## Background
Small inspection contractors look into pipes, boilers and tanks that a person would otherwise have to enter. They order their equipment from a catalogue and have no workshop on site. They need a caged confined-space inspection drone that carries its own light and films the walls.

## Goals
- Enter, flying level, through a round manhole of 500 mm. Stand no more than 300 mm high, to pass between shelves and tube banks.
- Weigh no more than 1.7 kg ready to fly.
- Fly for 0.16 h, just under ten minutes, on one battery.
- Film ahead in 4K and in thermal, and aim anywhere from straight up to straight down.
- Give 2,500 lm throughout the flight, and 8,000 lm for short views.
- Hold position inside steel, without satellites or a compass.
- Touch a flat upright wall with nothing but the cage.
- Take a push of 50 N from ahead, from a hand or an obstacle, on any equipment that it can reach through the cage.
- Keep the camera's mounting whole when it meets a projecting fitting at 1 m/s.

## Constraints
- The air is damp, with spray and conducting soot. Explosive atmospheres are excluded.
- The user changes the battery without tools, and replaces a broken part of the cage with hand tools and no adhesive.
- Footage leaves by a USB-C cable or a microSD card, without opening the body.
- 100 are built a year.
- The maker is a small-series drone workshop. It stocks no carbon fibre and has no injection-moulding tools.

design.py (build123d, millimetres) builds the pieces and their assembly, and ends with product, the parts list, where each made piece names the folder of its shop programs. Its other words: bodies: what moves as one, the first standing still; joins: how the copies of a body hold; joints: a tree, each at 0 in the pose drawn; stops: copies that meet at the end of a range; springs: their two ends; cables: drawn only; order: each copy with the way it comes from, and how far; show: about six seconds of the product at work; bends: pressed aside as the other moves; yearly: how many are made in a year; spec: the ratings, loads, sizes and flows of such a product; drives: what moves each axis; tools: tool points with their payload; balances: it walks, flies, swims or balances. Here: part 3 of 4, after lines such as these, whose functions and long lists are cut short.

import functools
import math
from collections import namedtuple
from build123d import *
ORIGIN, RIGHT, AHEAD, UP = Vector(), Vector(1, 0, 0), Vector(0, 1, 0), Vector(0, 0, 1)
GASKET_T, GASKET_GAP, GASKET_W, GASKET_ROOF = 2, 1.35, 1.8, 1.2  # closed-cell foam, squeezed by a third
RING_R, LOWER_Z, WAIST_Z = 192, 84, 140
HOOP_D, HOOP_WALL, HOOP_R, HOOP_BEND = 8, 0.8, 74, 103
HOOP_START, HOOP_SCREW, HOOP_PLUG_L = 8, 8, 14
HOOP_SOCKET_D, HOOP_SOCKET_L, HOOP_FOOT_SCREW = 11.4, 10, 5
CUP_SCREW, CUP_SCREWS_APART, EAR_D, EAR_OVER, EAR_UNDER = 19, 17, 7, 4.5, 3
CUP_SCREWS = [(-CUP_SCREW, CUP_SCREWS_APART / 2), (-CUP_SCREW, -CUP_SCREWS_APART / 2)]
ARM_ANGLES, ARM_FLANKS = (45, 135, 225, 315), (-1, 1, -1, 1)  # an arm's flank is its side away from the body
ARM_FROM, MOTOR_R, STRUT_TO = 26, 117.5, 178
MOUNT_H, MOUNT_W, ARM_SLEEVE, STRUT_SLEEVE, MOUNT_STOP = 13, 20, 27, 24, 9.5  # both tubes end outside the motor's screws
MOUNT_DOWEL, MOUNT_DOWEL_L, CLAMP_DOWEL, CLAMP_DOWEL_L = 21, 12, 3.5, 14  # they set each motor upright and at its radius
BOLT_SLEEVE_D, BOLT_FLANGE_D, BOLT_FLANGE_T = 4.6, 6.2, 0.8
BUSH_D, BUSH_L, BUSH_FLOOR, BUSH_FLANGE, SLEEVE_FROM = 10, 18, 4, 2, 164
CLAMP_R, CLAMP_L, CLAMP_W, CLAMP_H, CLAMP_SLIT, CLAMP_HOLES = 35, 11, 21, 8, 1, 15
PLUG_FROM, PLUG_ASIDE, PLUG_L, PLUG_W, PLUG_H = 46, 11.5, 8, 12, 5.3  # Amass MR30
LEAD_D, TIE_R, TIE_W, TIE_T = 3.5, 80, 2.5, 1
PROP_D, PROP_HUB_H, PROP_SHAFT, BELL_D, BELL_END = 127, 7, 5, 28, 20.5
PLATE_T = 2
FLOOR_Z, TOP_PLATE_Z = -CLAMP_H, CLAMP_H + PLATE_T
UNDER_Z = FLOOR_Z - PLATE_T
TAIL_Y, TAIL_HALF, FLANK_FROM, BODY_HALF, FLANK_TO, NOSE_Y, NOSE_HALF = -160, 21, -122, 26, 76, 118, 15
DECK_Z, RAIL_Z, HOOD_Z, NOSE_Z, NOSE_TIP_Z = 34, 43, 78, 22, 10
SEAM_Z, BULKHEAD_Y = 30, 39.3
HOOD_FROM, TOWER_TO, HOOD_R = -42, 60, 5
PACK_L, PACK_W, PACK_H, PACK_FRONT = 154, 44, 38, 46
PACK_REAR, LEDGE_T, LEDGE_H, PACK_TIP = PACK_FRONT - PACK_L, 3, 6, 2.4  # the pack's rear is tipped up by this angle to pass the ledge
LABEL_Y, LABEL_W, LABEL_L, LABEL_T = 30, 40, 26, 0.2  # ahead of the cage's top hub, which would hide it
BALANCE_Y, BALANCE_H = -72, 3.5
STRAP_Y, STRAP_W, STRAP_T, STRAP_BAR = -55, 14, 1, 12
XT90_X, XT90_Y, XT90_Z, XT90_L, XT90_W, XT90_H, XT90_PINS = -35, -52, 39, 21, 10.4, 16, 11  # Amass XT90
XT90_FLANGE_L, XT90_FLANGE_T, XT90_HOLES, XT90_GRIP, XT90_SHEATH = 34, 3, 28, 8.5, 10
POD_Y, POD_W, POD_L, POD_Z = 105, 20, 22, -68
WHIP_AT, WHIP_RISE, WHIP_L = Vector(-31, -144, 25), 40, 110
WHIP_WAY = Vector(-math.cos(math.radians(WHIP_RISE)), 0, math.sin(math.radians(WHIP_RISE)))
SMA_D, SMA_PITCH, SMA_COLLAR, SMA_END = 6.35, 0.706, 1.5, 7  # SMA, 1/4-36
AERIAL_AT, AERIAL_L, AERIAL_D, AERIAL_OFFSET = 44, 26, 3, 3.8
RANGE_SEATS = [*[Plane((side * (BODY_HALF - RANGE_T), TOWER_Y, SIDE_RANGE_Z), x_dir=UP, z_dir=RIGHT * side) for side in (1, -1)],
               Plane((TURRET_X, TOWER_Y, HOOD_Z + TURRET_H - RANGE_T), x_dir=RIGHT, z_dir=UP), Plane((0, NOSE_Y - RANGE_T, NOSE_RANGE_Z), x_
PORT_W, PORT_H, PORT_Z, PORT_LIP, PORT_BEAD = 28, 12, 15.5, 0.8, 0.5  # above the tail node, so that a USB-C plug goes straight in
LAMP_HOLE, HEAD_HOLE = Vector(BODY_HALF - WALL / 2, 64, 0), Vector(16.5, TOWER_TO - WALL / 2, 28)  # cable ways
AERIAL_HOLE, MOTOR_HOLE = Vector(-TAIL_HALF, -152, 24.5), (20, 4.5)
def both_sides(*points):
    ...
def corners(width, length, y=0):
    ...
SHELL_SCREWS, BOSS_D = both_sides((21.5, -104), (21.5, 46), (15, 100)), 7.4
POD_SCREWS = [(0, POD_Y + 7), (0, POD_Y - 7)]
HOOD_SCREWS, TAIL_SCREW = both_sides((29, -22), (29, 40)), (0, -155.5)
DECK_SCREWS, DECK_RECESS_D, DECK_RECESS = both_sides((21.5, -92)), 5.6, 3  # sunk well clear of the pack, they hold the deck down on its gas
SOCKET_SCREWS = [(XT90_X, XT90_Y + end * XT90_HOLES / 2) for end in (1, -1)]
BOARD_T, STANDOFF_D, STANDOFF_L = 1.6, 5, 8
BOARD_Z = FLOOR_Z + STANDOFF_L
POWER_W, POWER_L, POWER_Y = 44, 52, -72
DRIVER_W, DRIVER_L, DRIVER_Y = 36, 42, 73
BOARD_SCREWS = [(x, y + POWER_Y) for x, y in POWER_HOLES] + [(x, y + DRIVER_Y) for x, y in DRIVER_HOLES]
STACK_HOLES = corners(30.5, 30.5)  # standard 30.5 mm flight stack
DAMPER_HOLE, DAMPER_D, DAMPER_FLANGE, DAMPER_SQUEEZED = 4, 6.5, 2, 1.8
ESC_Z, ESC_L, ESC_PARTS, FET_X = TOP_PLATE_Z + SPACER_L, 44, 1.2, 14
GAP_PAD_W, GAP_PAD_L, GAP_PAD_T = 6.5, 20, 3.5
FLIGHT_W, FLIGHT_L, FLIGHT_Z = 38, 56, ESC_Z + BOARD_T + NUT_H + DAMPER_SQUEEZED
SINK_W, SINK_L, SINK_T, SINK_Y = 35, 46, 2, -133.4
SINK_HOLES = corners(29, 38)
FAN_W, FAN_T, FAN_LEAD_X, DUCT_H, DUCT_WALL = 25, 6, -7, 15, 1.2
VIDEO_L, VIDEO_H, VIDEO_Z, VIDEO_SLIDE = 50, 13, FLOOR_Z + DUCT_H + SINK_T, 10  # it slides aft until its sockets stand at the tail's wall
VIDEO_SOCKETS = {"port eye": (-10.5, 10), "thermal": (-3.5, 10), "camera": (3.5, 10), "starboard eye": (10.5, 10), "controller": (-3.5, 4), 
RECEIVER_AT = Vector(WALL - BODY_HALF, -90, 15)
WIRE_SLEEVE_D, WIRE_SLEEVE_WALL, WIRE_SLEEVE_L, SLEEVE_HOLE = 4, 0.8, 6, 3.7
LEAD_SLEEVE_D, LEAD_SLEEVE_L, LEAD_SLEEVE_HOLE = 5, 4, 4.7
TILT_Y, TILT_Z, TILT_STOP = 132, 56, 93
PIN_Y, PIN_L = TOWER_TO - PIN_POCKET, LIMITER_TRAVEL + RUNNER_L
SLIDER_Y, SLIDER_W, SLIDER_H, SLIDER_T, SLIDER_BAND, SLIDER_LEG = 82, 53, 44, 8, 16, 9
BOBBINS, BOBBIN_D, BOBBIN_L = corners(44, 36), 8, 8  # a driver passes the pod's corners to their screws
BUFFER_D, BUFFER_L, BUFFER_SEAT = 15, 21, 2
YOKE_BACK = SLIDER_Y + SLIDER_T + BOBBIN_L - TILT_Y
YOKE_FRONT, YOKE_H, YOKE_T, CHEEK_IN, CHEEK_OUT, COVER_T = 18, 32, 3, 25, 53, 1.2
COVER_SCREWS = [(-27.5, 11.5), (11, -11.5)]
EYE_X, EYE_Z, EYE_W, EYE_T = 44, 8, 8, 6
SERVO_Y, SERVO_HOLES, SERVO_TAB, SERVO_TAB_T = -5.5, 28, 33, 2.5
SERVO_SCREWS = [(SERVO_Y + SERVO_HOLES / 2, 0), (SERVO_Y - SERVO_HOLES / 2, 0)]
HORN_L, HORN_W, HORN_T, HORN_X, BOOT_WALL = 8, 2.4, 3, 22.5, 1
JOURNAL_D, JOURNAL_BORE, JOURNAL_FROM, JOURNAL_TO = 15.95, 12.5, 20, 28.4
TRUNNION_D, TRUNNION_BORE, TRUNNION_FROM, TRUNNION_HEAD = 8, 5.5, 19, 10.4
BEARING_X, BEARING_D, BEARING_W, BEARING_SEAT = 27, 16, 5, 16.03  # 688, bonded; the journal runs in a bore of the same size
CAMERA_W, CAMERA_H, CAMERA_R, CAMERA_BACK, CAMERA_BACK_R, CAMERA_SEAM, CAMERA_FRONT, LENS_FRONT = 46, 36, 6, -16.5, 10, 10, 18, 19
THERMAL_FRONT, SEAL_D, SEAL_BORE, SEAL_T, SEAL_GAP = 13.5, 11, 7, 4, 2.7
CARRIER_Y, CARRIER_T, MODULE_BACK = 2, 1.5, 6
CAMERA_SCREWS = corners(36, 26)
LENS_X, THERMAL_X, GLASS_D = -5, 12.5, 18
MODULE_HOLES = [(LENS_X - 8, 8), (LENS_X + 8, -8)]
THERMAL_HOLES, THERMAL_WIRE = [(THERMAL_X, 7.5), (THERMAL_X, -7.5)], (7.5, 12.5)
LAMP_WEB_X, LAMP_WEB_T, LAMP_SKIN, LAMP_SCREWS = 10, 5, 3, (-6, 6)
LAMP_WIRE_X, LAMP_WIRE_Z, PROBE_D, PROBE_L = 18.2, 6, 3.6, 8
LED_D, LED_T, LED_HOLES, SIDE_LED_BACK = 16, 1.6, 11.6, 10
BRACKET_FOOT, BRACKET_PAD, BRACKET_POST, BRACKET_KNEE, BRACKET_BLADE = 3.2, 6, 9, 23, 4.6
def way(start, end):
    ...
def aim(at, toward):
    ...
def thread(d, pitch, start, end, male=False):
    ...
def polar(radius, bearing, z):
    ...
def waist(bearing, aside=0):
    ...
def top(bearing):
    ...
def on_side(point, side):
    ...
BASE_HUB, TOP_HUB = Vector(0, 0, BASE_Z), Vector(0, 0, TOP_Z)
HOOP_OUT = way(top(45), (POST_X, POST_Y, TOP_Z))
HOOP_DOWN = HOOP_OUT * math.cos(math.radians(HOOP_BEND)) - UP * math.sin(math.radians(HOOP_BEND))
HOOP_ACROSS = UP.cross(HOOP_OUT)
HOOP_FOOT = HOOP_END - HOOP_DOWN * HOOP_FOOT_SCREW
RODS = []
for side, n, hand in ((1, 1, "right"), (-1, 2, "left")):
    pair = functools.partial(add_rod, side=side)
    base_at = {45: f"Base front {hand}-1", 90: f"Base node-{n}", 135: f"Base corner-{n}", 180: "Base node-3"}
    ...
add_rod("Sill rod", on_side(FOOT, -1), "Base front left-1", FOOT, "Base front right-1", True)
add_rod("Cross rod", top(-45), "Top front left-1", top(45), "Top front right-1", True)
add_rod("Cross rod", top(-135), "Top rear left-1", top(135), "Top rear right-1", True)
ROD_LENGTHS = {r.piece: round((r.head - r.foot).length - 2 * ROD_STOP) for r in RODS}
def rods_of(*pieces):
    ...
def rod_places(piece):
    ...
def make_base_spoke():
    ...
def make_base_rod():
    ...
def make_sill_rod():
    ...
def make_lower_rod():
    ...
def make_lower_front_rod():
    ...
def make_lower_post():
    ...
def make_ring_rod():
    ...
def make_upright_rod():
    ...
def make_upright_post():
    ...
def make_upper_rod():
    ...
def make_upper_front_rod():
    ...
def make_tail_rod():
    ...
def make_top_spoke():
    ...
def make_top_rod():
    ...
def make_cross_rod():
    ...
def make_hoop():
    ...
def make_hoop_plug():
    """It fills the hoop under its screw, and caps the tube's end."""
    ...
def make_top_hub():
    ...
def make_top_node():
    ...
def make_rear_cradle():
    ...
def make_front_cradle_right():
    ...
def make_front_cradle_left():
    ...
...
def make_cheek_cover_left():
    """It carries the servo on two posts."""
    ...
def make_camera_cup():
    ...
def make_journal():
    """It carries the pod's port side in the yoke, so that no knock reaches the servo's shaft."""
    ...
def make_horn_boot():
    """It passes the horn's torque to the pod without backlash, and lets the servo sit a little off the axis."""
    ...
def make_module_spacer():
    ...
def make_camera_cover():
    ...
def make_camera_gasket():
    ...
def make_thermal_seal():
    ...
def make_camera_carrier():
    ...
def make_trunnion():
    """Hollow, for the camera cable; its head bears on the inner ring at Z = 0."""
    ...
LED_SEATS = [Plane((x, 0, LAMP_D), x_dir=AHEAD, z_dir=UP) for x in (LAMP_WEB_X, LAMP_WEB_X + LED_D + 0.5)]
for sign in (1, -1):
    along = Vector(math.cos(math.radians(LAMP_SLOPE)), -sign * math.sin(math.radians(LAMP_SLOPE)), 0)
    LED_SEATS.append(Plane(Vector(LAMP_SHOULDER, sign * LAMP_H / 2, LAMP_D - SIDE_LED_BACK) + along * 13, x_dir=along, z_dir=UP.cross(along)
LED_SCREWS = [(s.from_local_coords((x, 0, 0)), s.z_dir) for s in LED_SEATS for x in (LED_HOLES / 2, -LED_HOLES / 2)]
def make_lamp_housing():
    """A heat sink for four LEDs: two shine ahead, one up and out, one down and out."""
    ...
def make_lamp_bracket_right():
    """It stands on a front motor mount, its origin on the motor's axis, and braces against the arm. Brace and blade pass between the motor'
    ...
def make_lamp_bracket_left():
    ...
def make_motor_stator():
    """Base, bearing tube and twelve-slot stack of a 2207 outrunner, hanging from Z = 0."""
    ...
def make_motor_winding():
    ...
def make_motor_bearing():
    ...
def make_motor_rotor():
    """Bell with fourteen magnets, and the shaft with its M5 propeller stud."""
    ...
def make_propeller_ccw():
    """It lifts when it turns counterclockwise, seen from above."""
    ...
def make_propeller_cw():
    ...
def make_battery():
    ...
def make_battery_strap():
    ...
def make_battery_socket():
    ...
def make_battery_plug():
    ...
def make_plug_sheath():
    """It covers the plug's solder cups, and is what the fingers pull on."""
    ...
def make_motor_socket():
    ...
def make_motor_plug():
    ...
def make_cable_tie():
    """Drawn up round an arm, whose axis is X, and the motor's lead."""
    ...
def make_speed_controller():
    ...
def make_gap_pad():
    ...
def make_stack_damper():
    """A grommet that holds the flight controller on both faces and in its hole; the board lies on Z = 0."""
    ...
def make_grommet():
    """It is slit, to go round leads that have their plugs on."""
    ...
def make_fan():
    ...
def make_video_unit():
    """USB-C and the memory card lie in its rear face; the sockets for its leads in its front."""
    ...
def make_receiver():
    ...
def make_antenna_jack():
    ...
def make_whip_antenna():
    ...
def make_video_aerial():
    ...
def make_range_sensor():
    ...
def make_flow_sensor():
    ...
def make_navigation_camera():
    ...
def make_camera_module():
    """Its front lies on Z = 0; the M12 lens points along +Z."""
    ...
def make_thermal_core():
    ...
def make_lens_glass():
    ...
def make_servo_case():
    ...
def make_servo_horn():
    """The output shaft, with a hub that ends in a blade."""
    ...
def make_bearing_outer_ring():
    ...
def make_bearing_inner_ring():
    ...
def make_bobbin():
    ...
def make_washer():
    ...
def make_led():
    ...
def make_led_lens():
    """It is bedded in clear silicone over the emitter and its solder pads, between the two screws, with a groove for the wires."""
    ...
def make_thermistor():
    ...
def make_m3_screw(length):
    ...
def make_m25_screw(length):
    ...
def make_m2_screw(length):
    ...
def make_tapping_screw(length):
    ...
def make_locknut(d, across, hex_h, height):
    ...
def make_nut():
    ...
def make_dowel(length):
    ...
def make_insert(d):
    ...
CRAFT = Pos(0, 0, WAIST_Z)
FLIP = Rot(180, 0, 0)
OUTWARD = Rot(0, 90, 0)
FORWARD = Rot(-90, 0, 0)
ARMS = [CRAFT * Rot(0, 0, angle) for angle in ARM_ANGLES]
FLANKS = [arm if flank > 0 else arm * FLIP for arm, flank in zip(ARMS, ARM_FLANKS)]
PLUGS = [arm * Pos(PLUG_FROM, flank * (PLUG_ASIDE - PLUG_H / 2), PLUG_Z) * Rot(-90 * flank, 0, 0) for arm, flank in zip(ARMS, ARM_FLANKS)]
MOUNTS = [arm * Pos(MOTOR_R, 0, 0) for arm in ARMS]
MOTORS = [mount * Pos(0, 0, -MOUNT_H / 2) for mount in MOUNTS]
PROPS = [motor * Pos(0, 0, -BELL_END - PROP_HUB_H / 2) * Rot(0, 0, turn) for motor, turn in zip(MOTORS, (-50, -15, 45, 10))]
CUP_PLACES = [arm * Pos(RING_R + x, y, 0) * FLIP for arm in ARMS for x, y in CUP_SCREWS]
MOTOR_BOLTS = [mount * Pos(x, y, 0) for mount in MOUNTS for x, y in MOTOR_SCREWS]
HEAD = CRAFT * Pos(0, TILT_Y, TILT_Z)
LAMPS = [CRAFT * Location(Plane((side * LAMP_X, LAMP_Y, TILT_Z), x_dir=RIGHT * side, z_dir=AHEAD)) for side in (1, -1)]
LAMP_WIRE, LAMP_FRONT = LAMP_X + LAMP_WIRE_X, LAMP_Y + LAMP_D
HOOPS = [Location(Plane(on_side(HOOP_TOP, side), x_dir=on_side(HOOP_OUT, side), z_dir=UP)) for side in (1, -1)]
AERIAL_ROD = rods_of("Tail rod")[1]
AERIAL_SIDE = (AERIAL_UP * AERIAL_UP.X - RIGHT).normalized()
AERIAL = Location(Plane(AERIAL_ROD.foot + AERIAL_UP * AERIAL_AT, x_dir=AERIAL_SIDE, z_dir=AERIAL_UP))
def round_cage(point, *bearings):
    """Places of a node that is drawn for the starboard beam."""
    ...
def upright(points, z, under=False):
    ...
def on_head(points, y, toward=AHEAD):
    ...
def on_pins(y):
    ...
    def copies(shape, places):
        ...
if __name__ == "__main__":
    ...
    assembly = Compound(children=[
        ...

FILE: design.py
        Location(waist(-45)) * make_front_fitting_left(),  # Front fitting left-1
        *copies(make_rear_cradle(), round_cage(waist, 135, -135)),  # Rear cradle
        Location(waist(45)) * make_front_cradle_right(),  # Front cradle right-1
        Location(waist(-45)) * make_front_cradle_left(),  # Front cradle left-1
        *copies(make_insert(2), CUP_PLACES),  # Cage insert
        *copies(make_m2_screw(6), [place * Pos(0, 0, EAR_UNDER) for place in CUP_PLACES]),  # Cage screw
        Location(TOP_HUB) * make_top_hub(),  # Top hub-1
        *copies(make_top_node(), round_cage(top, 90, -90)),  # Top node
        Location(top(45)) * make_top_front_right(),  # Top front right-1
        Location(top(-45)) * make_top_front_left(),  # Top front left-1
        Location(top(135)) * make_top_rear_right(),  # Top rear right-1
        Location(top(-135)) * make_top_rear_left(),  # Top rear left-1
        *copies(make_base_spoke(), rod_places("Base spoke")),  # Base spoke
        *copies(make_base_rod(), rod_places("Base rod")),  # Base rod
        *copies(make_sill_rod(), rod_places("Sill rod")),  # Sill rod
        *copies(make_lower_rod(), rod_places("Lower rod")),  # Lower rod
        *copies(make_lower_front_rod(), rod_places("Lower front rod")),  # Lower front rod
        *copies(make_lower_post(), rod_places("Lower post")),  # Lower post
        *copies(make_ring_rod(), rod_places("Ring rod")),  # Ring rod
        *copies(make_upright_rod(), rod_places("Upright rod")),  # Upright rod
        *copies(make_upright_post(), rod_places("Upright post")),  # Upright post
        *copies(make_upper_rod(), rod_places("Upper rod")),  # Upper rod
        *copies(make_upper_front_rod(), rod_places("Upper front rod")),  # Upper front rod
        *copies(make_tail_rod(), rod_places("Tail rod")),  # Tail rod
        *copies(make_top_spoke(), rod_places("Top spoke")),  # Top spoke
        *copies(make_top_rod(), rod_places("Top rod")),  # Top rod
        *copies(make_cross_rod(), rod_places("Cross rod")),  # Cross rod
        *copies(make_hoop(), HOOPS),  # Hoop
        *copies(make_hoop_plug(), HOOPS),  # Hoop plug
        *copies(make_tapping_screw(16), [hoop * Pos(HOOP_SCREW, 0, HOOP_D / 2) for hoop in HOOPS]
                + [aim(on_side(HOOP_FOOT + HOOP_ACROSS * HOOP_SOCKET_D / 2, side), on_side(HOOP_ACROSS, side)) for side in (1, -1)]),  # Hoop screw
        *copies(make_cage_bush(), [arm * Pos(SLEEVE_FROM, 0, 0) * OUTWARD for arm in ARMS]),  # Cage bush
        AERIAL * make_aerial_clip(),  # Aerial clip-1
        AERIAL * Pos(AERIAL_OFFSET, 0, 0) * make_video_aerial(),  # Video aerial-1

        CRAFT * Pos(0, 0, UNDER_Z) * make_floor_plate(),  # Floor plate-1
        CRAFT * Pos(0, 0, CLAMP_H) * make_top_plate(),  # Top plate-1
        *copies(make_arm_clamp(), [arm * Location(Plane.YZ.offset(CLAMP_FROM)) for arm in FLANKS]),  # Arm clamp
        *copies(make_m3_screw(25), upright(CLAMP_SCREWS, UNDER_Z, True)),  # Clamp screw
        *copies(make_locknut(3, 5.5, 2.4, 4), upright(CLAMP_SCREWS, TOP_PLATE_Z) + upright(STACK_HOLES, FLIGHT_Z + BOARD_T + DAMPER_SQUEEZED)),  # Locknut
        *copies(make_arm(), [arm * Pos(ARM_FROM, 0, 0) * OUTWARD for arm in ARMS]),  # Arm
        *copies(make_dowel(CLAMP_DOWEL_L), [arm * Pos(CLAMP_FROM + CLAMP_DOWEL, 0, -CLAMP_DOWEL_L / 2) for arm in ARMS]),  # Clamp dowel
        *copies(make_dowel(MOUNT_DOWEL_L), [mount * Pos(-MOUNT_DOWEL, 0, -MOUNT_DOWEL_L / 2) for mount in MOUNTS]),  # Mount dowel
        *copies(make_strut(), [mount * Pos(MOUNT_STOP, 0, 0) * OUTWARD for mount in MOUNTS]),  # Strut
        *copies(make_motor_mount(), MOUNTS),  # Motor mount
        *copies(make_motor_sleeve(), [bolt * Pos(0, 0, -MOUNT_H / 2) for bolt in MOTOR_BOLTS]),  # Motor sleeve
        *copies(make_bracket_sleeve(), [bolt * Pos(0, 0, MOUNT_H / 2 + BRACKET_FOOT + BOLT_FLANGE_T) * FLIP for bolt in MOTOR_BOLTS[:8]]),  # Bracket sleeve
        *copies(make_motor_stator(), MOTORS),  # Motor stator
        *copies(make_motor_winding(), MOTORS),  # Motor winding
        *copies(make_motor_bearing(), [motor * Pos(0, 0, z) for z in (-6, -16) for motor in MOTORS]),  # Motor bearing
        *copies(make_motor_rotor(), MOTORS),  # Motor rotor
        *copies(make_m3_screw(20), [bolt * Pos(0, 0, MOUNT_H / 2 + BRACKET_FOOT + BOLT_FLANGE_T) for bolt in MOTOR_BOLTS[:8]]),  # Front motor screw
        *copies(make_m3_screw(16), [bolt * Pos(0, 0, MOUNT_H / 2) for bolt in MOTOR_BOLTS[8:]]),  # Rear motor screw
        *copies(make_propeller_ccw(), PROPS[0::2]),  # Propeller CCW
        *copies(make_propeller_cw(), PROPS[1::2]),  # Propeller CW
        *copies(make_locknut(5, 8, 4.7, 6.2), [prop * Pos(0, 0, -PROP_HUB_H / 2) * FLIP for prop in PROPS]),  # Propeller nut
        *copies(make_motor_socket(), PLUGS),  # Motor socket
        *copies(make_motor_plug(), [plug * Pos(PLUG_L, 0, 0) for plug in PLUGS]),  # Motor plug
        *copies(make_cable_tie(), [arm * Pos(TIE_R, 0, 0) for arm in FLANKS]),  # Cable tie

        *copies(make_m3_screw(20), upright(STACK_HOLES, CLAMP_H, True)),  # Stack screw
        *copies(make_stack_spacer(), upright(STACK_HOLES, TOP_PLATE_Z)),  # Stack spacer
        *copies(make_lead_sleeve(), upright(corners(2 * MOTOR_HOLE[0], 2 * MOTOR_HOLE[1]), CLAMP_H + (PLATE_T - LEAD_SLEEVE_L) / 2)),  # Lead sleeve
        *copies(make_gap_pad(), upright(both_sides((FET_X, 0)), (TOP_PLATE_Z + ESC_Z - ESC_PARTS - GAP_PAD_T) / 2)),  # Gap pad
        CRAFT * Pos(0, 0, ESC_Z) * make_speed_controller(),  # Speed controller-1
        *copies(make_nut(), upright(STACK_HOLES, ESC_Z + BOARD_T)),  # Stack nut
        *copies(make_stack_damper(), upright(STACK_HOLES, FLIGHT_Z)),  # Stack damper
        CRAFT * Pos(0, 0, FLIGHT_Z) * make_flight_controller(),  # Flight controller-1
        *copies(make_standoff(), upright(BOARD_SCREWS, FLOOR_Z)),  # Standoff
        *copies(make_m25_screw(5), upright(BOARD_SCREWS, UNDER_Z, True) + upright(BOARD_SCREWS, BOARD_Z + BOARD_T)),  # Board screw
        CRAFT * Pos(0, POWER_Y, BOARD_Z) * make_power_board(),  # Power board-1
        CRAFT * Pos(0, DRIVER_Y, BOARD_Z) * make_lamp_driver(),  # Lamp driver-1
        CRAFT * Pos(0, SINK_Y, FLOOR_Z) * make_air_duct(),  # Air duct-1
        CRAFT * Pos(0, SINK_Y, FLOOR_Z) * make_fan(),  # Fan-1
        *copies(make_sink_pillar(), upright([(x, y + SINK_Y) for x, y in SINK_HOLES], FLOOR_Z)),  # Sink pillar
        CRAFT * Pos(0, SINK_Y, VIDEO_Z) * make_heat_sink(),  # Heat sink-1
        CRAFT * Pos(0, SINK_Y, VIDEO_Z) * make_video_unit(),  # Video unit-1
        *copies(make_m25_screw(25), upright([(x, y + SINK_Y) for x, y in SINK_HOLES], UNDER_Z, True)),  # Sink screw
        CRAFT * Pos(RECEIVER_AT) * OUTWARD * make_receiver(),  # Receiver-1

        CRAFT * make_shell(),  # Shell-1
        CRAFT * make_hood(),  # Hood-1
        CRAFT * Pos(0, LABEL_Y, HOOD_Z) * make_warning_label(),  # Warning label-1
        CRAFT * Pos(0, 0, FLOOR_Z) * make_tail_gasket(),  # Tail gasket-1
        CRAFT * Pos(0, 0, FLOOR_Z) * make_nose_gasket(),  # Nose gasket-1
        CRAFT * Pos(0, 0, TOP_PLATE_Z) * make_waist_gasket(),  # Waist gasket-1
        CRAFT * Pos(0, 0, SEAM_Z - GASKET_GAP) * make_deck_gasket(),  # Deck gasket-1
        *copies(make_grommet(), [CRAFT * Location(Plane(on_side(at, side), x_dir=along, z_dir=on_side(out, side)))
                                 for at, along, out in ((LAMP_HOLE, UP, RIGHT), (HEAD_HOLE, RIGHT, AHEAD)) for side in (1, -1)]),  # Grommet
        *copies(make_insert(2.5), upright(SHELL_SCREWS, FLOOR_Z, True) + upright([*HOOD_SCREWS, TAIL_SCREW, *DECK_SCREWS], SEAM_Z) + upright(POD_SCREWS, UNDER_Z)),  # Shell insert
        *copies(make_m25_screw(6), upright(SHELL_SCREWS, UNDER_Z, True)),  # Shell screw
        *copies(make_m25_screw(8), upright([*HOOD_SCREWS, TAIL_SCREW], DECK_Z)),  # Hood screw
        *copies(make_m25_screw(5), upright(DECK_SCREWS, DECK_Z - DECK_RECESS)),  # Deck screw
        CRAFT * Pos(0, POD_Y, UNDER_Z) * make_sensor_pod(),  # Sensor pod-1
        *copies(make_m25_screw(6), upright(POD_SCREWS, FLOOR_Z)),  # Pod screw
        CRAFT * Pos(0, POD_Y, POD_Z) * make_flow_sensor(),  # Flow sensor-1
        *copies(make_range_sensor(), [CRAFT * Location(floor) for floor in RANGE_SEATS]),  # Range sensor
        CRAFT * Pos(0, TAIL_Y, PORT_Z) * Rot(90, 0, 0) * make_port_plug(),  # Port plug-1
        CRAFT * aim(WHIP_AT, WHIP_WAY) * make_antenna_jack(),  # Antenna jack-1
        CRAFT * aim(WHIP_AT, WHIP_WAY) * make_whip_antenna(),  # Whip antenna-1
        CRAFT * Pos(0, PACK_FRONT - PACK_L / 2, DECK_Z) * make_battery(),  # Battery-1
        CRAFT * Pos(0, STRAP_Y, DECK_Z) * make_battery_strap(),  # Battery strap-1
        CRAFT * Pos(XT90_X, XT90_Y, XT90_Z) * make_battery_socket(),  # Battery socket-1
        *copies(make_tapping_screw(9.5), upright(SOCKET_SCREWS, XT90_Z)),  # Socket screw
        CRAFT * Pos(XT90_X, XT90_Y, XT90_Z) * make_battery_plug(),  # Battery plug-1
        CRAFT * Pos(XT90_X, XT90_Y, XT90_Z + XT90_GRIP) * make_plug_sheath(),  # Plug sheath-1

        Pos(polar(MOTOR_R, 45, WAIST_Z + MOUNT_H / 2)) * make_lamp_bracket_right(),  # Lamp bracket right-1
        Pos(polar(MOTOR_R, -45, WAIST_Z + MOUNT_H / 2)) * make_lamp_bracket_left(),  # Lamp bracket left-1
        *copies(make_lamp_housing(), LAMPS),  # Lamp housing
        *copies(make_m25_screw(10), [lamp * Pos(LAMP_WEB_X, y, -BRACKET_PAD) * FLIP for lamp in LAMPS for y in LAMP_SCREWS]),  # Lamp screw
        *copies(make_led(), [lamp * Location(led) for lamp in LAMPS for led in LED_SEATS]),  # LED
        *copies(make_m2_screw(5), [lamp * aim(at + normal * LED_T, normal) for lamp in LAMPS for at, normal in LED_SCREWS]),  # LED screw

        *copies(make_led_lens(), [lamp * Location(led.offset(LED_T)) for lamp in LAMPS for led in LED_SEATS]),  # LED lens
        *copies(make_thermistor(), [CRAFT * aim(at, AHEAD) for at in both_sides((LAMP_WIRE, LAMP_FRONT - PROBE_L, TILT_Z + LAMP_WIRE_Z))]),  # Thermistor
        *copies(make_wire_sleeve(), [CRAFT * aim(at, AHEAD) for at in both_sides((LAMP_WIRE, LAMP_FRONT + 1 - WIRE_SLEEVE_L, TILT_Z - LAMP_WIRE_Z))]
                + on_head([THERMAL_WIRE], CARRIER_Y + (CARRIER_T - WIRE_SLEEVE_L) / 2) + [CRAFT * aim(AERIAL_HOLE + RIGHT * 2, -RIGHT)]),  # Wire sleeve

        *copies(make_guide_pin(), on_pins(PIN_Y)),  # Guide pin
        *copies(make_limiter_spring(), on_pins(PIN_Y)),  # Limiter spring
        CRAFT * Pos(0, TOWER_TO - BUFFER_SEAT, TILT_Z) * FORWARD * make_buffer(),  # Buffer-1
        CRAFT * Pos(0, SLIDER_Y, TILT_Z) * FORWARD * make_slider(),  # Slider-1
        *copies(make_runner(), on_pins(SLIDER_Y)),  # Runner
        *copies(make_washer(), on_pins(PIN_Y + PIN_L)),  # Stop washer
        *copies(make_m3_screw(6), on_pins(PIN_Y + PIN_L + 0.5)),  # Stop screw
        *copies(make_bobbin(), on_head(BOBBINS, YOKE_BACK - BOBBIN_L)),  # Bobbin
        HEAD * make_yoke(),  # Yoke-1
        *copies(make_m25_screw(6), on_head(BOBBINS, YOKE_BACK + YOKE_T)),  # Yoke screw
        HEAD * Pos(CHEEK_OUT - COVER_T, 0, 0) * make_cheek_cover_right(),  # Cheek cover right-1
        HEAD * Pos(COVER_T - CHEEK_OUT, 0, 0) * make_cheek_cover_left(),  # Cheek cover left-1
        *copies(make_tapping_screw(9.5), [HEAD * aim((side * CHEEK_OUT, y, z), RIGHT * side) for side in (1, -1) for y, z in COVER_SCREWS]),  # Cover screw
        *copies(make_navigation_camera(), [HEAD * Pos(side * EYE_X, YOKE_FRONT - EYE_T, EYE_Z) * FORWARD for side in (1, -1)]),  # Navigation camera
        HEAD * make_servo_case(),  # Servo case-1
        HEAD * make_servo_horn(),  # Servo horn-1
        *copies(make_tapping_screw(9.5), [HEAD * aim((-SERVO_TAB, y, z), RIGHT) for y, z in SERVO_SCREWS]),  # Servo screw
        HEAD * Location(Plane.YZ.offset(0.4 - HORN_X)) * make_horn_boot(),  # Horn boot-1
        HEAD * Pos(-JOURNAL_TO, 0, 0) * OUTWARD * make_journal(),  # Journal-1
        HEAD * Pos(BEARING_X, 0, 0) * OUTWARD * make_bearing_outer_ring(),  # Bearing outer ring-1
        HEAD * Pos(BEARING_X, 0, 0) * OUTWARD * make_bearing_inner_ring(),  # Bearing inner ring-1
        HEAD * Pos(BEARING_X + BEARING_W, 0, 0) * OUTWARD * make_trunnion(),  # Trunnion-1
        HEAD * Pos(TRUNNION_FROM, 0, 0) * OUTWARD * make_cable_liner(),  # Cable liner-1
        HEAD * make_camera_cup(),  # Camera cup-1
        HEAD * make_camera_cover(),  # Camera cover-1
        HEAD * Pos(0, CAMERA_SEAM + (GASKET_GAP - GASKET_T) / 2, 0) * FORWARD * make_camera_gasket(),  # Camera gasket-1
        HEAD * Pos(0, CARRIER_Y + CARRIER_T, 0) * Rot(90, 0, 0) * make_camera_carrier(),  # Camera carrier-1
        HEAD * Pos(LENS_X, CARRIER_Y - MODULE_BACK, 0) * FORWARD * make_camera_module(),  # Camera module-1
        *copies(make_module_spacer(), on_head(MODULE_HOLES, CARRIER_Y - MODULE_BACK)),  # Module spacer
        HEAD * Pos(THERMAL_X, CARRIER_Y + CARRIER_T, 0) * FORWARD * make_thermal_core(),  # Thermal core-1
        HEAD * Pos(THERMAL_X, THERMAL_FRONT + (SEAL_GAP - SEAL_T) / 2, 0) * FORWARD * make_thermal_seal(),  # Thermal seal-1
        *copies(make_m2_screw(12), on_head(MODULE_HOLES, CARRIER_Y + CARRIER_T)),  # Module screw
        *copies(make_m2_screw(5), on_head(THERMAL_HOLES, CARRIER_Y, -AHEAD)),  # Core screw
        HEAD * Pos(LENS_X, LENS_FRONT - 1.5, 0) * FORWARD * make_lens_glass(),  # Lens glass-1
        *copies(make_tapping_screw(20), on_head(CAMERA_SCREWS, CAMERA_FRONT - 2.5)),  # Camera screw
    ])


# ---------------------------------------------------------------- product

BLACK, CARBON, ANODISED = "#18181a plastic", "#101012 plastic", "#1d1d20 anodised"


def made(material, finish, *names, **more):
    return {name: {"folder": name.lower().replace(" ", "_"), "material": material, "finish": finish, **more} for name in names}


def bought(name, finish, grams, **more):
    return {"bought": name, "finish": finish, "grams": grams, **more}


def numbered(piece, *span):
    """The copies of a piece: all up to a count, or from one number to another."""
    first, last = span if len(span) > 1 else (1, *span)
    return [f"{piece}-{n}" for n in range(first, last + 1)]


def put(names, toward=None, travel=30, **more):
    step = {"put": [names] if isinstance(names, str) else list(names), **more}
    return step if toward is None else {**step, "from": list(toward), "travel": travel}


def group(name, steps, toward=None, travel=30, **more):
    return [{"group": name, "steps": steps}, put("@" + name, toward, travel, **more)]


def rod_steps(rods):
    return [put(r.copy, way(r.foot, r.head), ROD_LENGTHS[r.piece] + 25 if r.fed else 30) for r in rods]


def node_steps(rods):
    """Each rod, and then the node that is pushed onto its head."""
    return [step for r in rods for step in (*rod_steps([r]), put(r.head_node, way(r.foot, r.head), 25))]


def chain_steps(node, rods):
    """An open ring, built from one end: each rod, and then the node that is pushed onto it."""
    steps, rods = [put(node)], list(rods)
    while rods:
        r = rods.pop(next(k for k, r in enumerate(rods) if node in (r.foot_node, r.head_node)))
        toward, node = (way(r.foot, r.head), r.head_node) if node == r.foot_node else (way(r.head, r.foot), r.foot_node)
        steps += [put(r.copy, toward), put(node, toward, 25)]
    return steps


def run(d, finish, *points, frame=CRAFT):
    """A cable through (point, direction) pairs on the airframe, or (point, direction, body)."""
    def spot(at, toward, body="frame"):
        start = (frame * Pos(at)).position
        return [body, list(start), list(((frame * Pos(Vector(at) + Vector(toward))).position - start).normalized())]
    return {"d": d, "finish": finish, "through": [spot(*p) for p in points]}


def ribbon(d, colours, *points):
    """Cores side by side, across the craft."""
    return [run(d, colour, *[(Vector(at) + RIGHT * d * (k - (len(colours) - 1) / 2), *rest) for at, *rest in points]) for k, colour in enumerate(colours)]


def sided(side, *points):
    return [(on_side(Vector(at), side), on_side(Vector(toward), side), *body) for at, toward, *body in points]


NODE_PIECES = sorted({node.rpartition("-")[0] for r in RODS for node in (r.foot_node, r.head_node) if node})
MOTOR = "brushless outrunner motor 2207 1750 kV 22 V 35 A"
SERVO = "splash-proof micro servo 5 V 1 W 0.22 Nm, 180 degrees, metal gears 280:1, with an overload clutch"
PLUG = "XT90 two-pole plug 90 A, with its sheath"
OUTWARDS = [Vector(1, 0, 0).rotate(Axis.Z, angle) for angle in ARM_ANGLES]
PROP_COPIES = ["Propeller CCW-1", "Propeller CW-1", "Propeller CCW-2", "Propeller CW-2"]
ROTORS = ["rotor front right", "rotor front left", "rotor rear left", "rotor rear right"]
RED, INK, GREY = "#d8301c rubber", "black rubber", "dark grey rubber"
FLIGHT_PLUG_Z, FLIGHT_END = FLIGHT_Z + BOARD_T + 1.2, FLIGHT_L / 2
FLIGHT_PLUG_X = (-13.5, -4.5, 4.5, 13.5)
FLOW_PLUG, LAMPS_PLUG, PLUG_UP = (-5, 16), (5, 16), 4  # upright sockets, and the height of their mouths
ON_BOARD, ON_FLIGHT, VIDEO_FRONT = BOARD_Z + BOARD_T, FLIGHT_Z + BOARD_T, SINK_Y + VIDEO_L / 2
SUPPLY_PLUG, FEED_PLUG, VH_PITCH, VH_UP = (7, 19), (9, 8), 3.96, 10  # JST VH
LOGIC_PLUG, SERVO_PLUG, FAN_PLUG, VIDEO_PLUG = (18, 9), (10, -22), (-3, -22), (-10.5, -22)
DRIVER_PADS, DIMMER_PLUG, PROBE_PLUG, LAMP_PLUGS = [(4.5, -18), (8.5, -18)], (-5, -17.5), (15, 8), [(15, -7.5), (15, 0)]
SIDE_LED_PAD = LAMP_FRONT - SIDE_LED_BACK - LED_D / 2 + 0.5
PLUG_TOP, PLUS_Y, MINUS_Y = XT90_Z + XT90_GRIP + XT90_SHEATH, XT90_Y + XT90_PINS / 2, XT90_Y - XT90_PINS / 2
LANE_X, LANE_Z = 21.2, 24.6  # the head's leads pass beside the flight controller without touching it
AERIAL_FOOT = (AERIAL * Pos(AERIAL_OFFSET, 0, 0)).position - UP * WAIST_Z

pieces = {
    **made("PA12", BLACK, *NODE_PIECES, "Hoop plug", "Motor mount", "Aerial clip", "Sensor pod", "Air duct", "Yoke", "Cheek cover right", "Cheek cover left", "Camera cup", "Camera cover"),
    **made("PA12", "#2c2d30 plastic", "Shell", "Hood"),
    **made("PA12", "#d9dcdf plastic", "Lamp bracket right", "Lamp bracket left"),
    **made("PPS-GF40", CARBON, *ROD_LENGTHS, "Arm", "Strut"),
    **made("FR4", CARBON, "Floor plate"),  # phenolic laminate would barely stand a push of 50 N on the sensor pod
    **made("phenolic laminate", CARBON, "Top plate"),
    **made("aluminium 6061-T6", "aluminium", "Hoop", "Trunnion", "Journal", "Motor sleeve", "Bracket sleeve", "Sink pillar", "Module spacer"),
    **made("aluminium 6061-T6", ANODISED, "Arm clamp", "Heat sink"),
    **made("aluminium 6061-T6", ANODISED, "Lamp housing",
           threads=[thread(2.5, 0.45, (LAMP_WEB_X, y, 0), (LAMP_WEB_X, y, 6)) for y in LAMP_SCREWS] + [thread(2, 0.4, at, at - normal * 4.5) for at, normal in LED_SCREWS]),
    **made("aluminium 6061-T6", "aluminium", "Standoff", "Stack spacer", "Guide pin"),
    **made("aluminium 5052-H32", "aluminium", "Camera carrier"),
    **made("acetal (POM)", BLACK, "Slider", "Runner"),
    **made("silicone", INK, "Cage bush", "Port plug", "Lead sleeve", "Wire sleeve", "Cable liner", "Horn boot"),
    **made("rubber NR", INK, "Buffer"),
    **made("foam", INK, "Camera gasket", "Thermal seal", "Tail gasket", "Nose gasket", "Waist gasket", "Deck gasket"),
    **made("stainless steel 304", "stainless steel", "Limiter spring"),
    **made("FR4", "green", "Power board", "Lamp driver", "Flight controller"),
    "Motor stator": bought(MOTOR, ANODISED, 10, threads=[thread(3, 0.5, (x, y, 0), (x, y, -4.5)) for x, y in MOTOR_SCREWS]),
    "Motor winding": bought(MOTOR, "copper", 6),
    "Motor bearing": bought(MOTOR, "steel", 1),
    "Motor rotor": bought(MOTOR, "dark grey paint", 14, threads=[thread(5, 0.8, (0, 0, -BELL_END - 5), (0, 0, -BELL_END - 17), True)]),
    "Propeller CCW": bought("propeller 5 x 4.3 three-blade CCW", "#9a9ca4 plastic", 4, material="PC"),
    "Propeller CW": bought("propeller 5 x 4.3 three-blade CW", "#9a9ca4 plastic", 4, material="PC"),
    "Motor socket": bought("MR30 three-pole socket 30 A", "#e8c21a plastic", 1),
    "Motor plug": bought("MR30 three-pole plug 30 A", "#e8c21a plastic", 1),
    "Cable tie": bought("nylon cable tie 2.5 x 100", BLACK, 0.1, material="PA6", flexible=True),
    "Battery socket": bought("XT90E-M two-pole panel socket 90 A", "#e8c21a plastic", 8),
    "Battery plug": bought(PLUG, "#e8c21a plastic", 6),
    "Plug sheath": bought(PLUG, BLACK, 1),
    "Battery": bought("lithium polymer battery pack 5S 19 V 5200 mAh 25C with protection board, fuse and thermistor", "#e4e2d6 plastic", 550),
    "Battery strap": bought("hook-and-loop cinch strap 14 x 220", "black fabric", 3, material="fabric", flexible=True),
    "Warning label": bought("self-adhesive polycarbonate warning label 40 x 26: disarm at the handset and see the blades stand still before reaching in", "#e8c21a plastic", 0.3, material="PC"),
    "Speed controller": bought("conformally coated four-channel reversing speed controller 19 V 4 x 45 A with capacitors, current sensor and current limits", "#14301c plastic", 16),
    "Gap pad": bought("thermal gap pad 20 x 6.5 x 3.5, 3 W/mK", "#8fa3b8 rubber", 1, material="silicone"),
    "Stack damper": bought("silicone flight controller grommet M3 for a 4 mm hole", "#3a62c8 rubber", 0.15, material="silicone"),
    "Grommet": bought("split oval cable grommet for an 11 x 6 hole", INK, 0.3, material="silicone"),
    "Fan": bought("fan 25 x 25 x 6, 12 V 0.5 W, IP55", BLACK, 5),
    "Video unit": bought("vision computer with four camera inputs, 4K recorder and 5.8 GHz video transmitter 12 V 7 W", "dark grey paint", 36, material="aluminium 6061-T6",
                         threads=[thread(2.5, 0.45, (x, y, 0), (x, y, 7)) for x, y in SINK_HOLES]),
    "Receiver": bought("2.4 GHz control receiver 5 V 0.3 W", BLACK, 2),
    "Whip antenna": bought("2.4 GHz SMA whip antenna 110 mm", INK, 3, threads=[thread(SMA_D, SMA_PITCH, (0, 0, SMA_COLLAR + 0.5), (0, 0, SMA_END))]),
    "Antenna jack": bought("SMA jack with a coaxial lead", "brass", 2, threads=[thread(SMA_D, SMA_PITCH, (0, 0, SMA_END), (0, 0, SMA_COLLAR), True)]),
    "Video aerial": bought("5.8 GHz dipole antenna", INK, 1),
    "Range sensor": bought("addressable time-of-flight range sensor module 3.3 V 0.07 W", BLACK, 1),
    "Flow sensor": bought("optical flow and range sensor module 3.3 V 0.2 W", BLACK, 4),
    "Navigation camera": bought("global-shutter navigation camera module 0.2 W", BLACK, 1),
    "Camera module": bought("4K camera module 1/2.3 inch, M12 lens 2.7 mm, 1 W", BLACK, 16, threads=[thread(2, 0.4, (x - LENS_X, -z, 0), (x - LENS_X, -z, -5)) for x, z in MODULE_HOLES]),
    "Thermal core": bought("thermal camera core 160 x 120, 0.2 W", BLACK, 3, threads=[thread(2, 0.4, (0, z, 0), (0, z, 5)) for x, z in THERMAL_HOLES]),
    "Lens glass": bought("coated glass window 18 x 1", "clear", 0.6, material="glass"),
    "LED": bought("white power LED 6 V 2.4 W continuous, 8.4 W and 1250 lm in a timed boost, on a 16 mm aluminium board", "#fff6d8 plastic", 1, material="aluminium 5052-H32"),
    "LED lens": bought("wide-angle clear silicone lens cap for a 16 mm LED board", "clear", 0.5, material="silicone"),
    "Thermistor": bought("NTC thermistor probe 10k, 3.6 x 8", "brass", 0.3),
    "Servo case": bought(SERVO, BLACK, 12),
    "Servo horn": bought(SERVO, "aluminium", 1.5),
    "Bearing outer ring": {"bought": "BEARING 688"},
    "Bearing inner ring": {"bought": "BEARING 688"},
    "Bobbin": bought("rubber vibration mount 8 x 8 M2.5 male-female", INK, 0.9, material="rubber NR",
                     threads=[thread(2.5, 0.45, (0, 0, 0), (0, 0, -6), True), thread(2.5, 0.45, (0, 0, BOBBIN_L), (0, 0, BOBBIN_L - 4))]),
    "Shell insert": {"bought": "INSERT M2.5x4"},
    "Cage insert": {"bought": "INSERT M2x3"},
    "Clamp dowel": {"bought": "ISO2338 2x14"},
    "Mount dowel": {"bought": "ISO2338 2x12"},
    "Stop washer": {"bought": "ISO7089 M3"},
    **{name: {"bought": size, "finish": "blackened steel"} for name, size in {
        "Locknut": "ISO10511 M3", "Stack nut": "ISO4032 M3", "Propeller nut": "ISO7040 M5",
        "Clamp screw": "ISO7380 M3x25", "Stack screw": "ISO7380 M3x20", "Stop screw": "ISO7380 M3x6", "Front motor screw": "ISO7380 M3x20", "Rear motor screw": "ISO7380 M3x16",
        "Board screw": "ISO7380 M2.5x5", "Shell screw": "ISO7380 M2.5x6", "Yoke screw": "ISO7380 M2.5x6", "Pod screw": "ISO7380 M2.5x6",
        "Sink screw": "ISO7380 M2.5x25", "Hood screw": "ISO7380 M2.5x8", "Deck screw": "ISO7380 M2.5x5", "Lamp screw": "ISO7380 M2.5x10",
        "LED screw": "ISO4762 M2x5", "Core screw": "ISO4762 M2x5", "Cage screw": "ISO4762 M2x6", "Module screw": "ISO4762 M2x12",
        "Hoop screw": "TAPPING 2.2x16", "Cover screw": "TAPPING 2.2x9.5", "Servo screw": "TAPPING 2.2x9.5", "Socket screw": "TAPPING 2.2x9.5", "Camera screw": "TAPPING 2.2x20"}.items()},
}

FITTINGS = ["Front fitting right-1", "Front fitting left-1", "Rear fitting-2", "Rear fitting-1"]
CRADLES = [fitting.replace("fitting", "cradle") for fitting in FITTINGS]
BRACKETS = ["Lamp bracket right-1", "Lamp bracket left-1"]
# Every machine screw without a locknut is set with threadlocker, except the cage screws, which are bought with a nylon locking patch
joins = [[r.copy, node, "glue"] for r in RODS for node in (r.foot_node, r.head_node) if node]
for n, (fitting, cradle) in enumerate(zip(FITTINGS, CRADLES), 1):
    joins += [[f"Arm-{n}", f"Motor mount-{n}", "glue"], [f"Strut-{n}", f"Motor mount-{n}", "glue"], [f"Mount dowel-{n}", f"Motor mount-{n}", "glue"],
              *[[bolt, f"Motor mount-{n}", "glue"] for bolt in numbered("Motor sleeve", 4 * n - 3, 4 * n)],
              [f"Arm-{n}", f"Arm clamp-{n}", "clamp"], [f"Clamp dowel-{n}", f"Arm clamp-{n}", "press"], [f"Cable tie-{n}", f"Arm-{n}", "tie"],
              [f"Strut-{n}", f"Cage bush-{n}", "press"], [f"Cage bush-{n}", fitting, "clamp"], [f"Cage bush-{n}", cradle, "clamp"],
              [f"Motor socket-{n}", "Top plate-1", "glue"], [f"Lead sleeve-{n}", "Top plate-1", "press"], [f"Sink pillar-{n}", "Air duct-1", "glue"],
              [f"Grommet-{n}", "Shell-1", "snap"], [f"Stack damper-{n}", "Flight controller-1", "snap"], [f"Range sensor-{n}", "Shell-1", "glue"],
              [f"Motor plug-{n}", f"Motor socket-{n}", "press"]]  # a plug is held by its sprung contacts and pulls out by hand
joins += [[bolt, BRACKETS[k // 4], "glue"] for k, bolt in enumerate(numbered("Bracket sleeve", 8))]
joins += [[insert, holder, "press"] for insert, holder in (  # knurled, and melted in
    *zip(numbered("Shell insert", 15), ["Shell-1"] * 13 + ["Sensor pod-1"] * 2), *zip(numbered("Cage insert", 8), [f for f in FITTINGS for _ in CUP_SCREWS]))]
joins += [[a, b, "glue"] for a, b in (
    ("Hoop plug-1", "Hoop-1"), ("Hoop plug-2", "Hoop-2"), ("Aerial clip-1", AERIAL_ROD.copy), ("Antenna jack-1", "Shell-1"), ("Flow sensor-1", "Sensor pod-1"),
    ("Air duct-1", "Floor plate-1"), ("Fan-1", "Air duct-1"), ("Guide pin-1", "Shell-1"), ("Guide pin-2", "Shell-1"), ("Buffer-1", "Shell-1"),
    ("Navigation camera-1", "Yoke-1"), ("Navigation camera-2", "Yoke-1"), ("Bearing outer ring-1", "Yoke-1"), ("Journal-1", "Camera cup-1"),
    ("Trunnion-1", "Camera cup-1"), ("Trunnion-1", "Bearing inner ring-1"), ("Lens glass-1", "Camera cover-1"), ("Thermistor-1", "Lamp housing-1"), ("Thermistor-2", "Lamp housing-2"),
    *zip(numbered("LED lens", 8), numbered("LED", 8)))]
joins += [[a, b, "glue"] for a, b in (  # self-adhesive
    ("Receiver-1", "Shell-1"), ("Tail gasket-1", "Floor plate-1"), ("Nose gasket-1", "Floor plate-1"), ("Waist gasket-1", "Top plate-1"), ("Deck gasket-1", "Shell-1"),
    ("Gap pad-1", "Top plate-1"), ("Gap pad-2", "Top plate-1"), ("Warning label-1", "Hood-1"))]
joins += [[f"Wire sleeve-{n}", holder, "press"] for n, holder in enumerate(("Lamp housing-1", "Lamp housing-2", "Camera carrier-1", "Shell-1"), 1)]
joins += [["Runner-1", "Slider-1", "press"], ["Runner-2", "Slider-1", "press"], ["Horn boot-1", "Camera cup-1", "press"], ["Servo horn-1", "Horn boot-1", "press"]]
joins += [["Cable liner-1", "Trunnion-1", "press"]]  # slit along its length, to go round the cables
joins += [["Port plug-1", "Shell-1", "snap"], ["Video aerial-1", "Aerial clip-1", "snap"]]
joins += [["Battery socket-1", "Shell-1", "glue"]]  # its flange is bedded in sealant
joins += [["Battery plug-1", "Battery socket-1", "press"]]  # held by its sprung contacts
joins += [["Battery strap-1", "Battery-1", "tie"], ["Battery strap-1", "Hood-1", "tie"]]  # cinched by hook and loop, and opened for each change of pack

craft_steps = [put("Floor plate-1"), put(numbered("Standoff", 8), UP), put(numbered("Board screw", 8), -UP)]
for n, outward in enumerate(OUTWARDS, 1):
    steps = [put(f"Motor mount-{n}"), put(numbered("Motor sleeve", 4 * n - 3, 4 * n), -UP), put(f"Arm-{n}", -outward), put(f"Mount dowel-{n}", UP), put(f"Strut-{n}", outward),
             put(f"Arm clamp-{n}", -outward), put(f"Clamp dowel-{n}", UP),
             put([f"Motor stator-{n}", f"Motor winding-{n}", f"Motor bearing-{n}", f"Motor bearing-{n + 4}", f"Motor rotor-{n}"], -UP)]
    if n <= 2:
        steps += [put(BRACKETS[n - 1], UP), put(numbered("Bracket sleeve", 4 * n - 3, 4 * n), UP, 65), put(numbered("Front motor screw", 4 * n - 3, 4 * n), UP, 65)]
    else:
        steps += [put(numbered("Rear motor screw", 4 * n - 11, 4 * n - 8), UP)]
    craft_steps += group(f"arm {n}", steps, UP)
craft_steps += [
    *group("top plate", [put("Top plate-1"), put(numbered("Stack screw", 4), -UP), put(numbered("Stack spacer", 4), UP), put(numbered("Lead sleeve", 4), UP),
                         put(numbered("Motor socket", 4), -UP)], UP),
    put(numbered("Clamp screw", 8), -UP), put(numbered("Locknut", 8), UP),
    *[put(f"Motor plug-{n}", outward, 8) for n, outward in enumerate(OUTWARDS, 1)], put(numbered("Cable tie", 4), in_place="tied"),
    put(numbered("Gap pad", 2), UP), put("Speed controller-1", UP), put(numbered("Stack nut", 4), UP),
    put(["Power board-1", "Lamp driver-1"], UP), put(numbered("Board screw", 9, 16), UP),
    *group("duct", [put("Air duct-1"), put(numbered("Sink pillar", 4), UP), put("Fan-1", -UP)], UP), put("Heat sink-1", UP),
    *group("sensor pod", [put("Sensor pod-1"), put(numbered("Shell insert", 14, 15), UP), put("Flow sensor-1", -UP)], -UP), put(numbered("Pod screw", 2), UP)]
# Lamps are plugged to the lamp driver and the pod's lead is laid in while the nose is open. The leads that will cross a bulkhead are drawn up through the shell as it comes down.
for n, lamp in enumerate(LAMPS):
    steps = [put(f"Lamp housing-{n + 1}"), put([f"Wire sleeve-{n + 1}", f"Thermistor-{n + 1}"], AHEAD)]
    for k, led in enumerate(LED_SEATS, 4 * n + 1):
        normal = Plane(lamp * Location(led)).z_dir
        steps += [put(f"LED-{k}", normal), put(numbered("LED screw", 2 * k - 1, 2 * k), normal), put(f"LED lens-{k}", normal)]
    craft_steps += [*group(f"lamp {n + 1}", steps, AHEAD), put(numbered("Lamp screw", 2 * n + 1, 2 * n + 2), -AHEAD, 15)]
craft_steps += [
    put(["Tail gasket-1", "Nose gasket-1", "Waist gasket-1"], UP),
    *group("shell", [put("Shell-1"), put(numbered("Shell insert", 6), -UP), put(numbered("Shell insert", 7, 13), UP),
                     *[put(f"Range sensor-{n}", floor.z_dir) for n, floor in enumerate(RANGE_SEATS, 1)],
                     put("Antenna jack-1", WHIP_WAY), put("Wire sleeve-4", -RIGHT), put("Receiver-1", path=[[10, 0, 0], [0, 0, 40]]),
                     put(numbered("Guide pin", 2), AHEAD), put("Buffer-1", AHEAD), put(numbered("Limiter spring", 2), AHEAD, 45),
                     *group("slider", [put("Slider-1"), put(numbered("Runner", 2), -AHEAD)], AHEAD, 35),
                     put(numbered("Stop washer", 2), AHEAD), put(numbered("Stop screw", 2), AHEAD), put(numbered("Bobbin", 4), AHEAD)], UP, 100),
    put(numbered("Shell screw", 6), -UP), put("Grommet-1", RIGHT, 8), put("Grommet-2", -RIGHT, 8),
    put("Video unit-1", path=[[0, VIDEO_SLIDE, 0], [0, 0, 40]]), put(numbered("Sink screw", 4), -UP), put("Port plug-1", -AHEAD),
    put("Battery socket-1", UP), put(numbered("Socket screw", 2), UP),
    *group("flight controller", [put("Flight controller-1"), put(numbered("Stack damper", 4), UP)], UP), put(numbered("Locknut", 9, 12), UP),
    *group("head", [put("Yoke-1"), *group("cup", [put("Camera cup-1"), put("Horn boot-1", -RIGHT)], AHEAD, 50),
                    put(["Bearing outer ring-1", "Bearing inner ring-1"], RIGHT), put("Trunnion-1", RIGHT, 40), put("Journal-1", -RIGHT, 40),
                    *group("cameras", [put("Camera carrier-1"), put("Wire sleeve-3", AHEAD), put(numbered("Module spacer", 2), -AHEAD), put("Camera module-1", -AHEAD),
                                       put(numbered("Module screw", 2), AHEAD), put("Thermal core-1", AHEAD), put(numbered("Core screw", 2), -AHEAD), put("Thermal seal-1", AHEAD)], AHEAD),
                    put("Cable liner-1", RIGHT, 40), put(numbered("Navigation camera", 2), AHEAD), put("Cheek cover right-1", RIGHT),
                    *group("servo", [put("Cheek cover left-1"), put(["Servo case-1", "Servo horn-1"], RIGHT), put(numbered("Servo screw", 2), RIGHT)], -RIGHT, 40),
                    put(numbered("Cover screw", 2), RIGHT), put(numbered("Cover screw", 3, 4), -RIGHT),
                    put("Camera gasket-1", AHEAD), *group("camera cover", [put("Camera cover-1"), put("Lens glass-1", AHEAD)], AHEAD), put(numbered("Camera screw", 4), AHEAD)], AHEAD, 60),
    put(numbered("Yoke screw", 2), path=[[0, 7, 0], [0, 0, 20]]), put(numbered("Yoke screw", 3, 4), path=[[0, 7, 0], [0, 0, -7], [0, 60, 0]]),
    put(numbered("Grommet", 3, 4), AHEAD, 8),
    # every lead is plugged in through the open top; the hood, which carries none, closes it last
    put("Deck gasket-1", UP), *group("hood", [put("Hood-1"), put("Warning label-1", UP), put("Battery strap-1", in_place="threaded")], UP, 60), put(numbered("Hood screw", 5) + numbered("Deck screw", 2), UP)]
for n, outward in enumerate(OUTWARDS, 1):
    craft_steps += [put(PROP_COPIES[n - 1], -UP), put(f"Propeller nut-{n}", -UP), put(f"Cage bush-{n}", outward)]

first_stay, *other_stays = rods_of("Upper rod", "Upper front rod", "Tail rod")
stay_way = way(first_stay.foot, first_stay.head)
crown_steps = [
    *chain_steps(FITTINGS[0], [r for r in rods_of("Ring rod") if r.foot.Z >= WAIST_Z]), put(numbered("Cage insert", 8), -UP), put(first_stay.copy, stay_way),
    *group("cage top", [put("Top hub-1"), *node_steps(rods_of("Top spoke")), *rod_steps(rods_of("Top rod", "Cross rod"))], stay_way),
    *rod_steps(other_stays), put("Aerial clip-1", AERIAL_SIDE, 8),
    *[step for n, side in ((1, 1), (2, -1)) for step in group(f"hoop {n}", [put(f"Hoop-{n}"), put(f"Hoop plug-{n}", on_side(-HOOP_OUT, side))], on_side(-HOOP_DOWN, side))],
    put(numbered("Hoop screw", 2), UP), put("Hoop screw-3", HOOP_ACROSS), put("Hoop screw-4", on_side(HOOP_ACROSS, -1))]
order = [
    put("Base hub-1"), *node_steps(rods_of("Base spoke")), *rod_steps(rods_of("Base rod", "Sill rod")),
    *node_steps(rods_of("Lower rod", "Lower post")), *rod_steps(rods_of("Lower front rod")), *rod_steps([r for r in rods_of("Ring rod") if r.foot.Z < WAIST_Z]),
    *rod_steps(rods_of("Upright rod", "Upright post")), put(CRADLES, UP),
    # basket and crown are bonded on their own; the craft lies in the cradles, and eight screws close the cage
    *group("craft", craft_steps, UP, 100), *group("crown", crown_steps, UP, 120), put(numbered("Cage screw", 8), -UP, 12),
    put("Video aerial-1", AERIAL_SIDE, 8), put("Whip antenna-1", WHIP_WAY),
    put("Battery-1", -AHEAD.rotate(Axis.X, -PACK_TIP), 260, turn={"at": [0, PACK_FRONT, WAIST_Z + DECK_Z + PACK_H], "axis": [1, 0, 0], "angle": -PACK_TIP}),
    put(["Battery plug-1", "Plug sheath-1"], UP, 14)]


def on_power(at, up=PLUG_UP):
    return Vector(at[0], POWER_Y + at[1], ON_BOARD + up)


def on_driver(at, up=PLUG_UP):
    return Vector(at[0], DRIVER_Y + at[1], ON_BOARD + up)


def on_flight(socket, end):
    return Vector(FLIGHT_PLUG_X[socket], end * FLIGHT_END, FLIGHT_PLUG_Z)


def on_video(socket):
    x, z = VIDEO_SOCKETS[socket]
    return Vector(x, VIDEO_FRONT - 2, VIDEO_Z + z)


def from_head(x, lane_x, lane_z, side=1):
    """Through a grommet in the tower, and aft along the wall."""
    return sided(side, ((x, HEAD_HOLE.Y + 3, HEAD_HOLE.Z), -AHEAD), ((x, HEAD_HOLE.Y - 2, HEAD_HOLE.Z), -AHEAD), (((x + lane_x) / 2, 44, lane_z), (0.3, -1, -0.1)),
                 ((lane_x, 28, lane_z), -AHEAD), ((lane_x, -62, lane_z), -AHEAD))


# Supply rails and circuits
# 19 V, 25 to 32 A in flight, 90 A at most and for a second or two: battery (130 A) with its fuse -> XT90 (pulling it is the hard isolation) -> 12 AWG -> speed controller,
#   which holds its own draw to 84 A. The power board takes the other 6 A from the XT90 by an 18 AWG pair.
# 19 V, 4.5 A at most: 7 A fuse on the power board -> lamp driver (20 AWG)
# 12 V, 0.8 A: 2 A fuse and converter on the power board -> video unit, which feeds the camera module, the thermal core and both navigation cameras; 0.2 A resetting fuse -> fan
# 5 V, 0.4 A: a fuse and a converter of its own -> flight controller and receiver
#   -> 3.3 V, 0.15 A, from a regulator that folds back into a short -> four range sensors and the flow sensor, each at its own socket, on a bus that the gyro doesn't share
# 5 V, 0.8 A at a stall: a third fuse and converter -> tilt servo alone; its pulses come from the flight controller
# Motors 1 to 4: one 45 A channel each, with 9 A in the windings in hover, 24 A at full thrust and a limit of 35 A, which is 29 A rms in each phase and MR30 contact;
#   three 20 AWG phases in a sleeve; sensorless, braked electrically
# LEDs: a dimmable 2.8 A channel for each lamp, feeding two strings of two LEDs. They run at 0.8 A, 19 W in all.
#   Full current (67 W, 10,000 lm) is a boost of about a minute, which the flight controller ends when the thermistor of a housing or of the driver reads 70 C.
# Position: the video unit tracks both navigation cameras, and sends speed and heading to the flight controller by UART; the range sensors hold the distance ahead, abeam, above and below
# Stop: the handset's disarm switch reaches the flight controller through the receiver and ends the motor commands. Plugging in the pack arms nothing: only the handset does.
# Loss of the signal: the craft holds its place for 3 s, flies back along its track until the link returns, and else sinks at 0.5 m/s; it disarms once it has landed
# Grey leads, lamp leads and motor leads have several cores in one sheath, and are drawn as one; their plugs, except the motors', are left out, and sealant closes the sleeves round them
cables = [
    run(4, RED, ((2, PACK_REAR, 66), -AHEAD), ((-16, -127, 78), (-1, 0, 0.5)), ((-35, -106, 87), (-0.1, 1, 0.1)), ((-35, -70, 86), (0, 1, -0.2)),
        ((XT90_X, PLUS_Y, PLUG_TOP + 5), (0, 0.1, -1)), ((XT90_X, PLUS_Y, PLUG_TOP), -UP)),
    run(4, INK, ((-7, PACK_REAR, 58), -AHEAD), ((-20, -121, 65), (-1, 0, 0.5)), ((-32, -106, 75), (0, 1, 0.3)), ((-34, -76, 78), (0, 1, -0.15)),
        ((XT90_X, MINUS_Y, PLUG_TOP + 3), (0, 0.1, -1)), ((XT90_X, MINUS_Y, PLUG_TOP), -UP)),
    *ribbon(1, ("#2a50c8 rubber", "white rubber", INK), ((-14, PACK_REAR, 66), -AHEAD), ((-14, PACK_REAR - 4.5, 70.5), UP), ((-14, PACK_REAR + 2, 75), AHEAD),
            ((-12, BALANCE_Y - 3.5, DECK_Z + PACK_H + BALANCE_H / 2), AHEAD)),
    run(4, RED, ((XT90_X, PLUS_Y, XT90_Z - XT90_H), -UP), ((-25, PLUS_Y, 13.4), RIGHT), ((-12, -44, 15), (1, 0.6, 0.2)), ((-4, -31, 16.8), (0.2, 1, 0)), ((-4, -ESC_L / 2, 16.8), AHEAD)),
    run(4, INK, ((XT90_X, MINUS_Y, XT90_Z - XT90_H), -UP), ((-25, MINUS_Y, 13.4), RIGHT), ((-9, -52, 14.2), (1, 0.8, 0.1)), ((3, -35, 16.8), (0.3, 1, 0)), ((4, -ESC_L / 2, 16.8), AHEAD)),
    *[run(2, colour, ((XT90_X + 3, y, XT90_Z - XT90_H), (0.6, 0, -1)), ((-25, y, 19.5), (1, 0, 0.1)), ((x - 9, (y + XT90_Y) / 2, z), (1, 0, 0.1)),
          (on_power((x, SUPPLY_PLUG[1]), VH_UP + 5), -UP), (on_power((x, SUPPLY_PLUG[1]), VH_UP), -UP))
      for colour, y, x, z in ((RED, PLUS_Y, SUPPLY_PLUG[0] - VH_PITCH, 23), (INK, MINUS_Y, SUPPLY_PLUG[0] + VH_PITCH, 25))],
    *[run(1.6, colour, (on_power((x, FEED_PLUG[1]), VH_UP), UP), ((x + 5, -62, 21 - 2 * k), (1, 0.4, 0)), ((lane, -48, 18 - k), AHEAD), ((lane, 34, 18 - k), AHEAD),
          ((pad[0] + 3, 50, 11), (-0.7, 0.7, -1)), (on_driver(pad, 0), -UP))
      for k, (colour, x, lane, pad) in enumerate(zip((RED, INK), (FEED_PLUG[0] - VH_PITCH / 2, FEED_PLUG[0] + VH_PITCH / 2), (LANE_X, LANE_X + 2), DRIVER_PADS))],
    run(1.8, GREY, (on_power(LOGIC_PLUG), UP), ((17.5, -57, 14), (0, 1, 0.7)), ((15, -40, 22), (-0.1, 1, 0.2)), (on_flight(3, -1), AHEAD)),
    run(1.8, GREY, (on_power(VIDEO_PLUG), UP), ((-6, -96, 12.5), (1, -0.3, 0.2)), ((2.5, -102, 13), (0.3, -1, 0)), (on_video("supply"), -AHEAD)),
    run(1.2, GREY, (on_power(FAN_PLUG), UP), ((-3.5, -98, 8.5), -AHEAD), ((-5.5, -103, 0), -UP), ((FAN_LEAD_X, SINK_Y + SINK_L / 2, FLOOR_Z + 1), -AHEAD),
        ((FAN_LEAD_X, SINK_Y + FAN_W / 2, FLOOR_Z + 1), -AHEAD)),
    run(1.2, GREY, ((-11, -ESC_L / 2, ESC_Z + 1), -AHEAD), ((-13, -36, 19), UP), (on_flight(0, -1), AHEAD)),
    run(1.6, GREY, (on_flight(1, -1), -AHEAD), ((-12, -52, 27.5), (-0.3, -1, 0)), ((-20, -70, 20), (-0.3, -1, -0.4)), (RECEIVER_AT + (2, 11, 0), -AHEAD)),
    run(1.4, GREY, (on_flight(2, -1), -AHEAD), ((1, -50, 28), -AHEAD), ((-2.5, -82, 25), (0, -1, -0.3)), (on_video("controller"), -AHEAD)),
    run(1.1, INK, (RECEIVER_AT + (2, -11, 0), -AHEAD), ((-19.8, -132, 15), -AHEAD), ((-19.6, -142, 15.6), (-0.5, -1, 0.4)), (WHIP_AT - WHIP_WAY * 11, WHIP_WAY), (WHIP_AT - WHIP_WAY * 8, WHIP_WAY)),
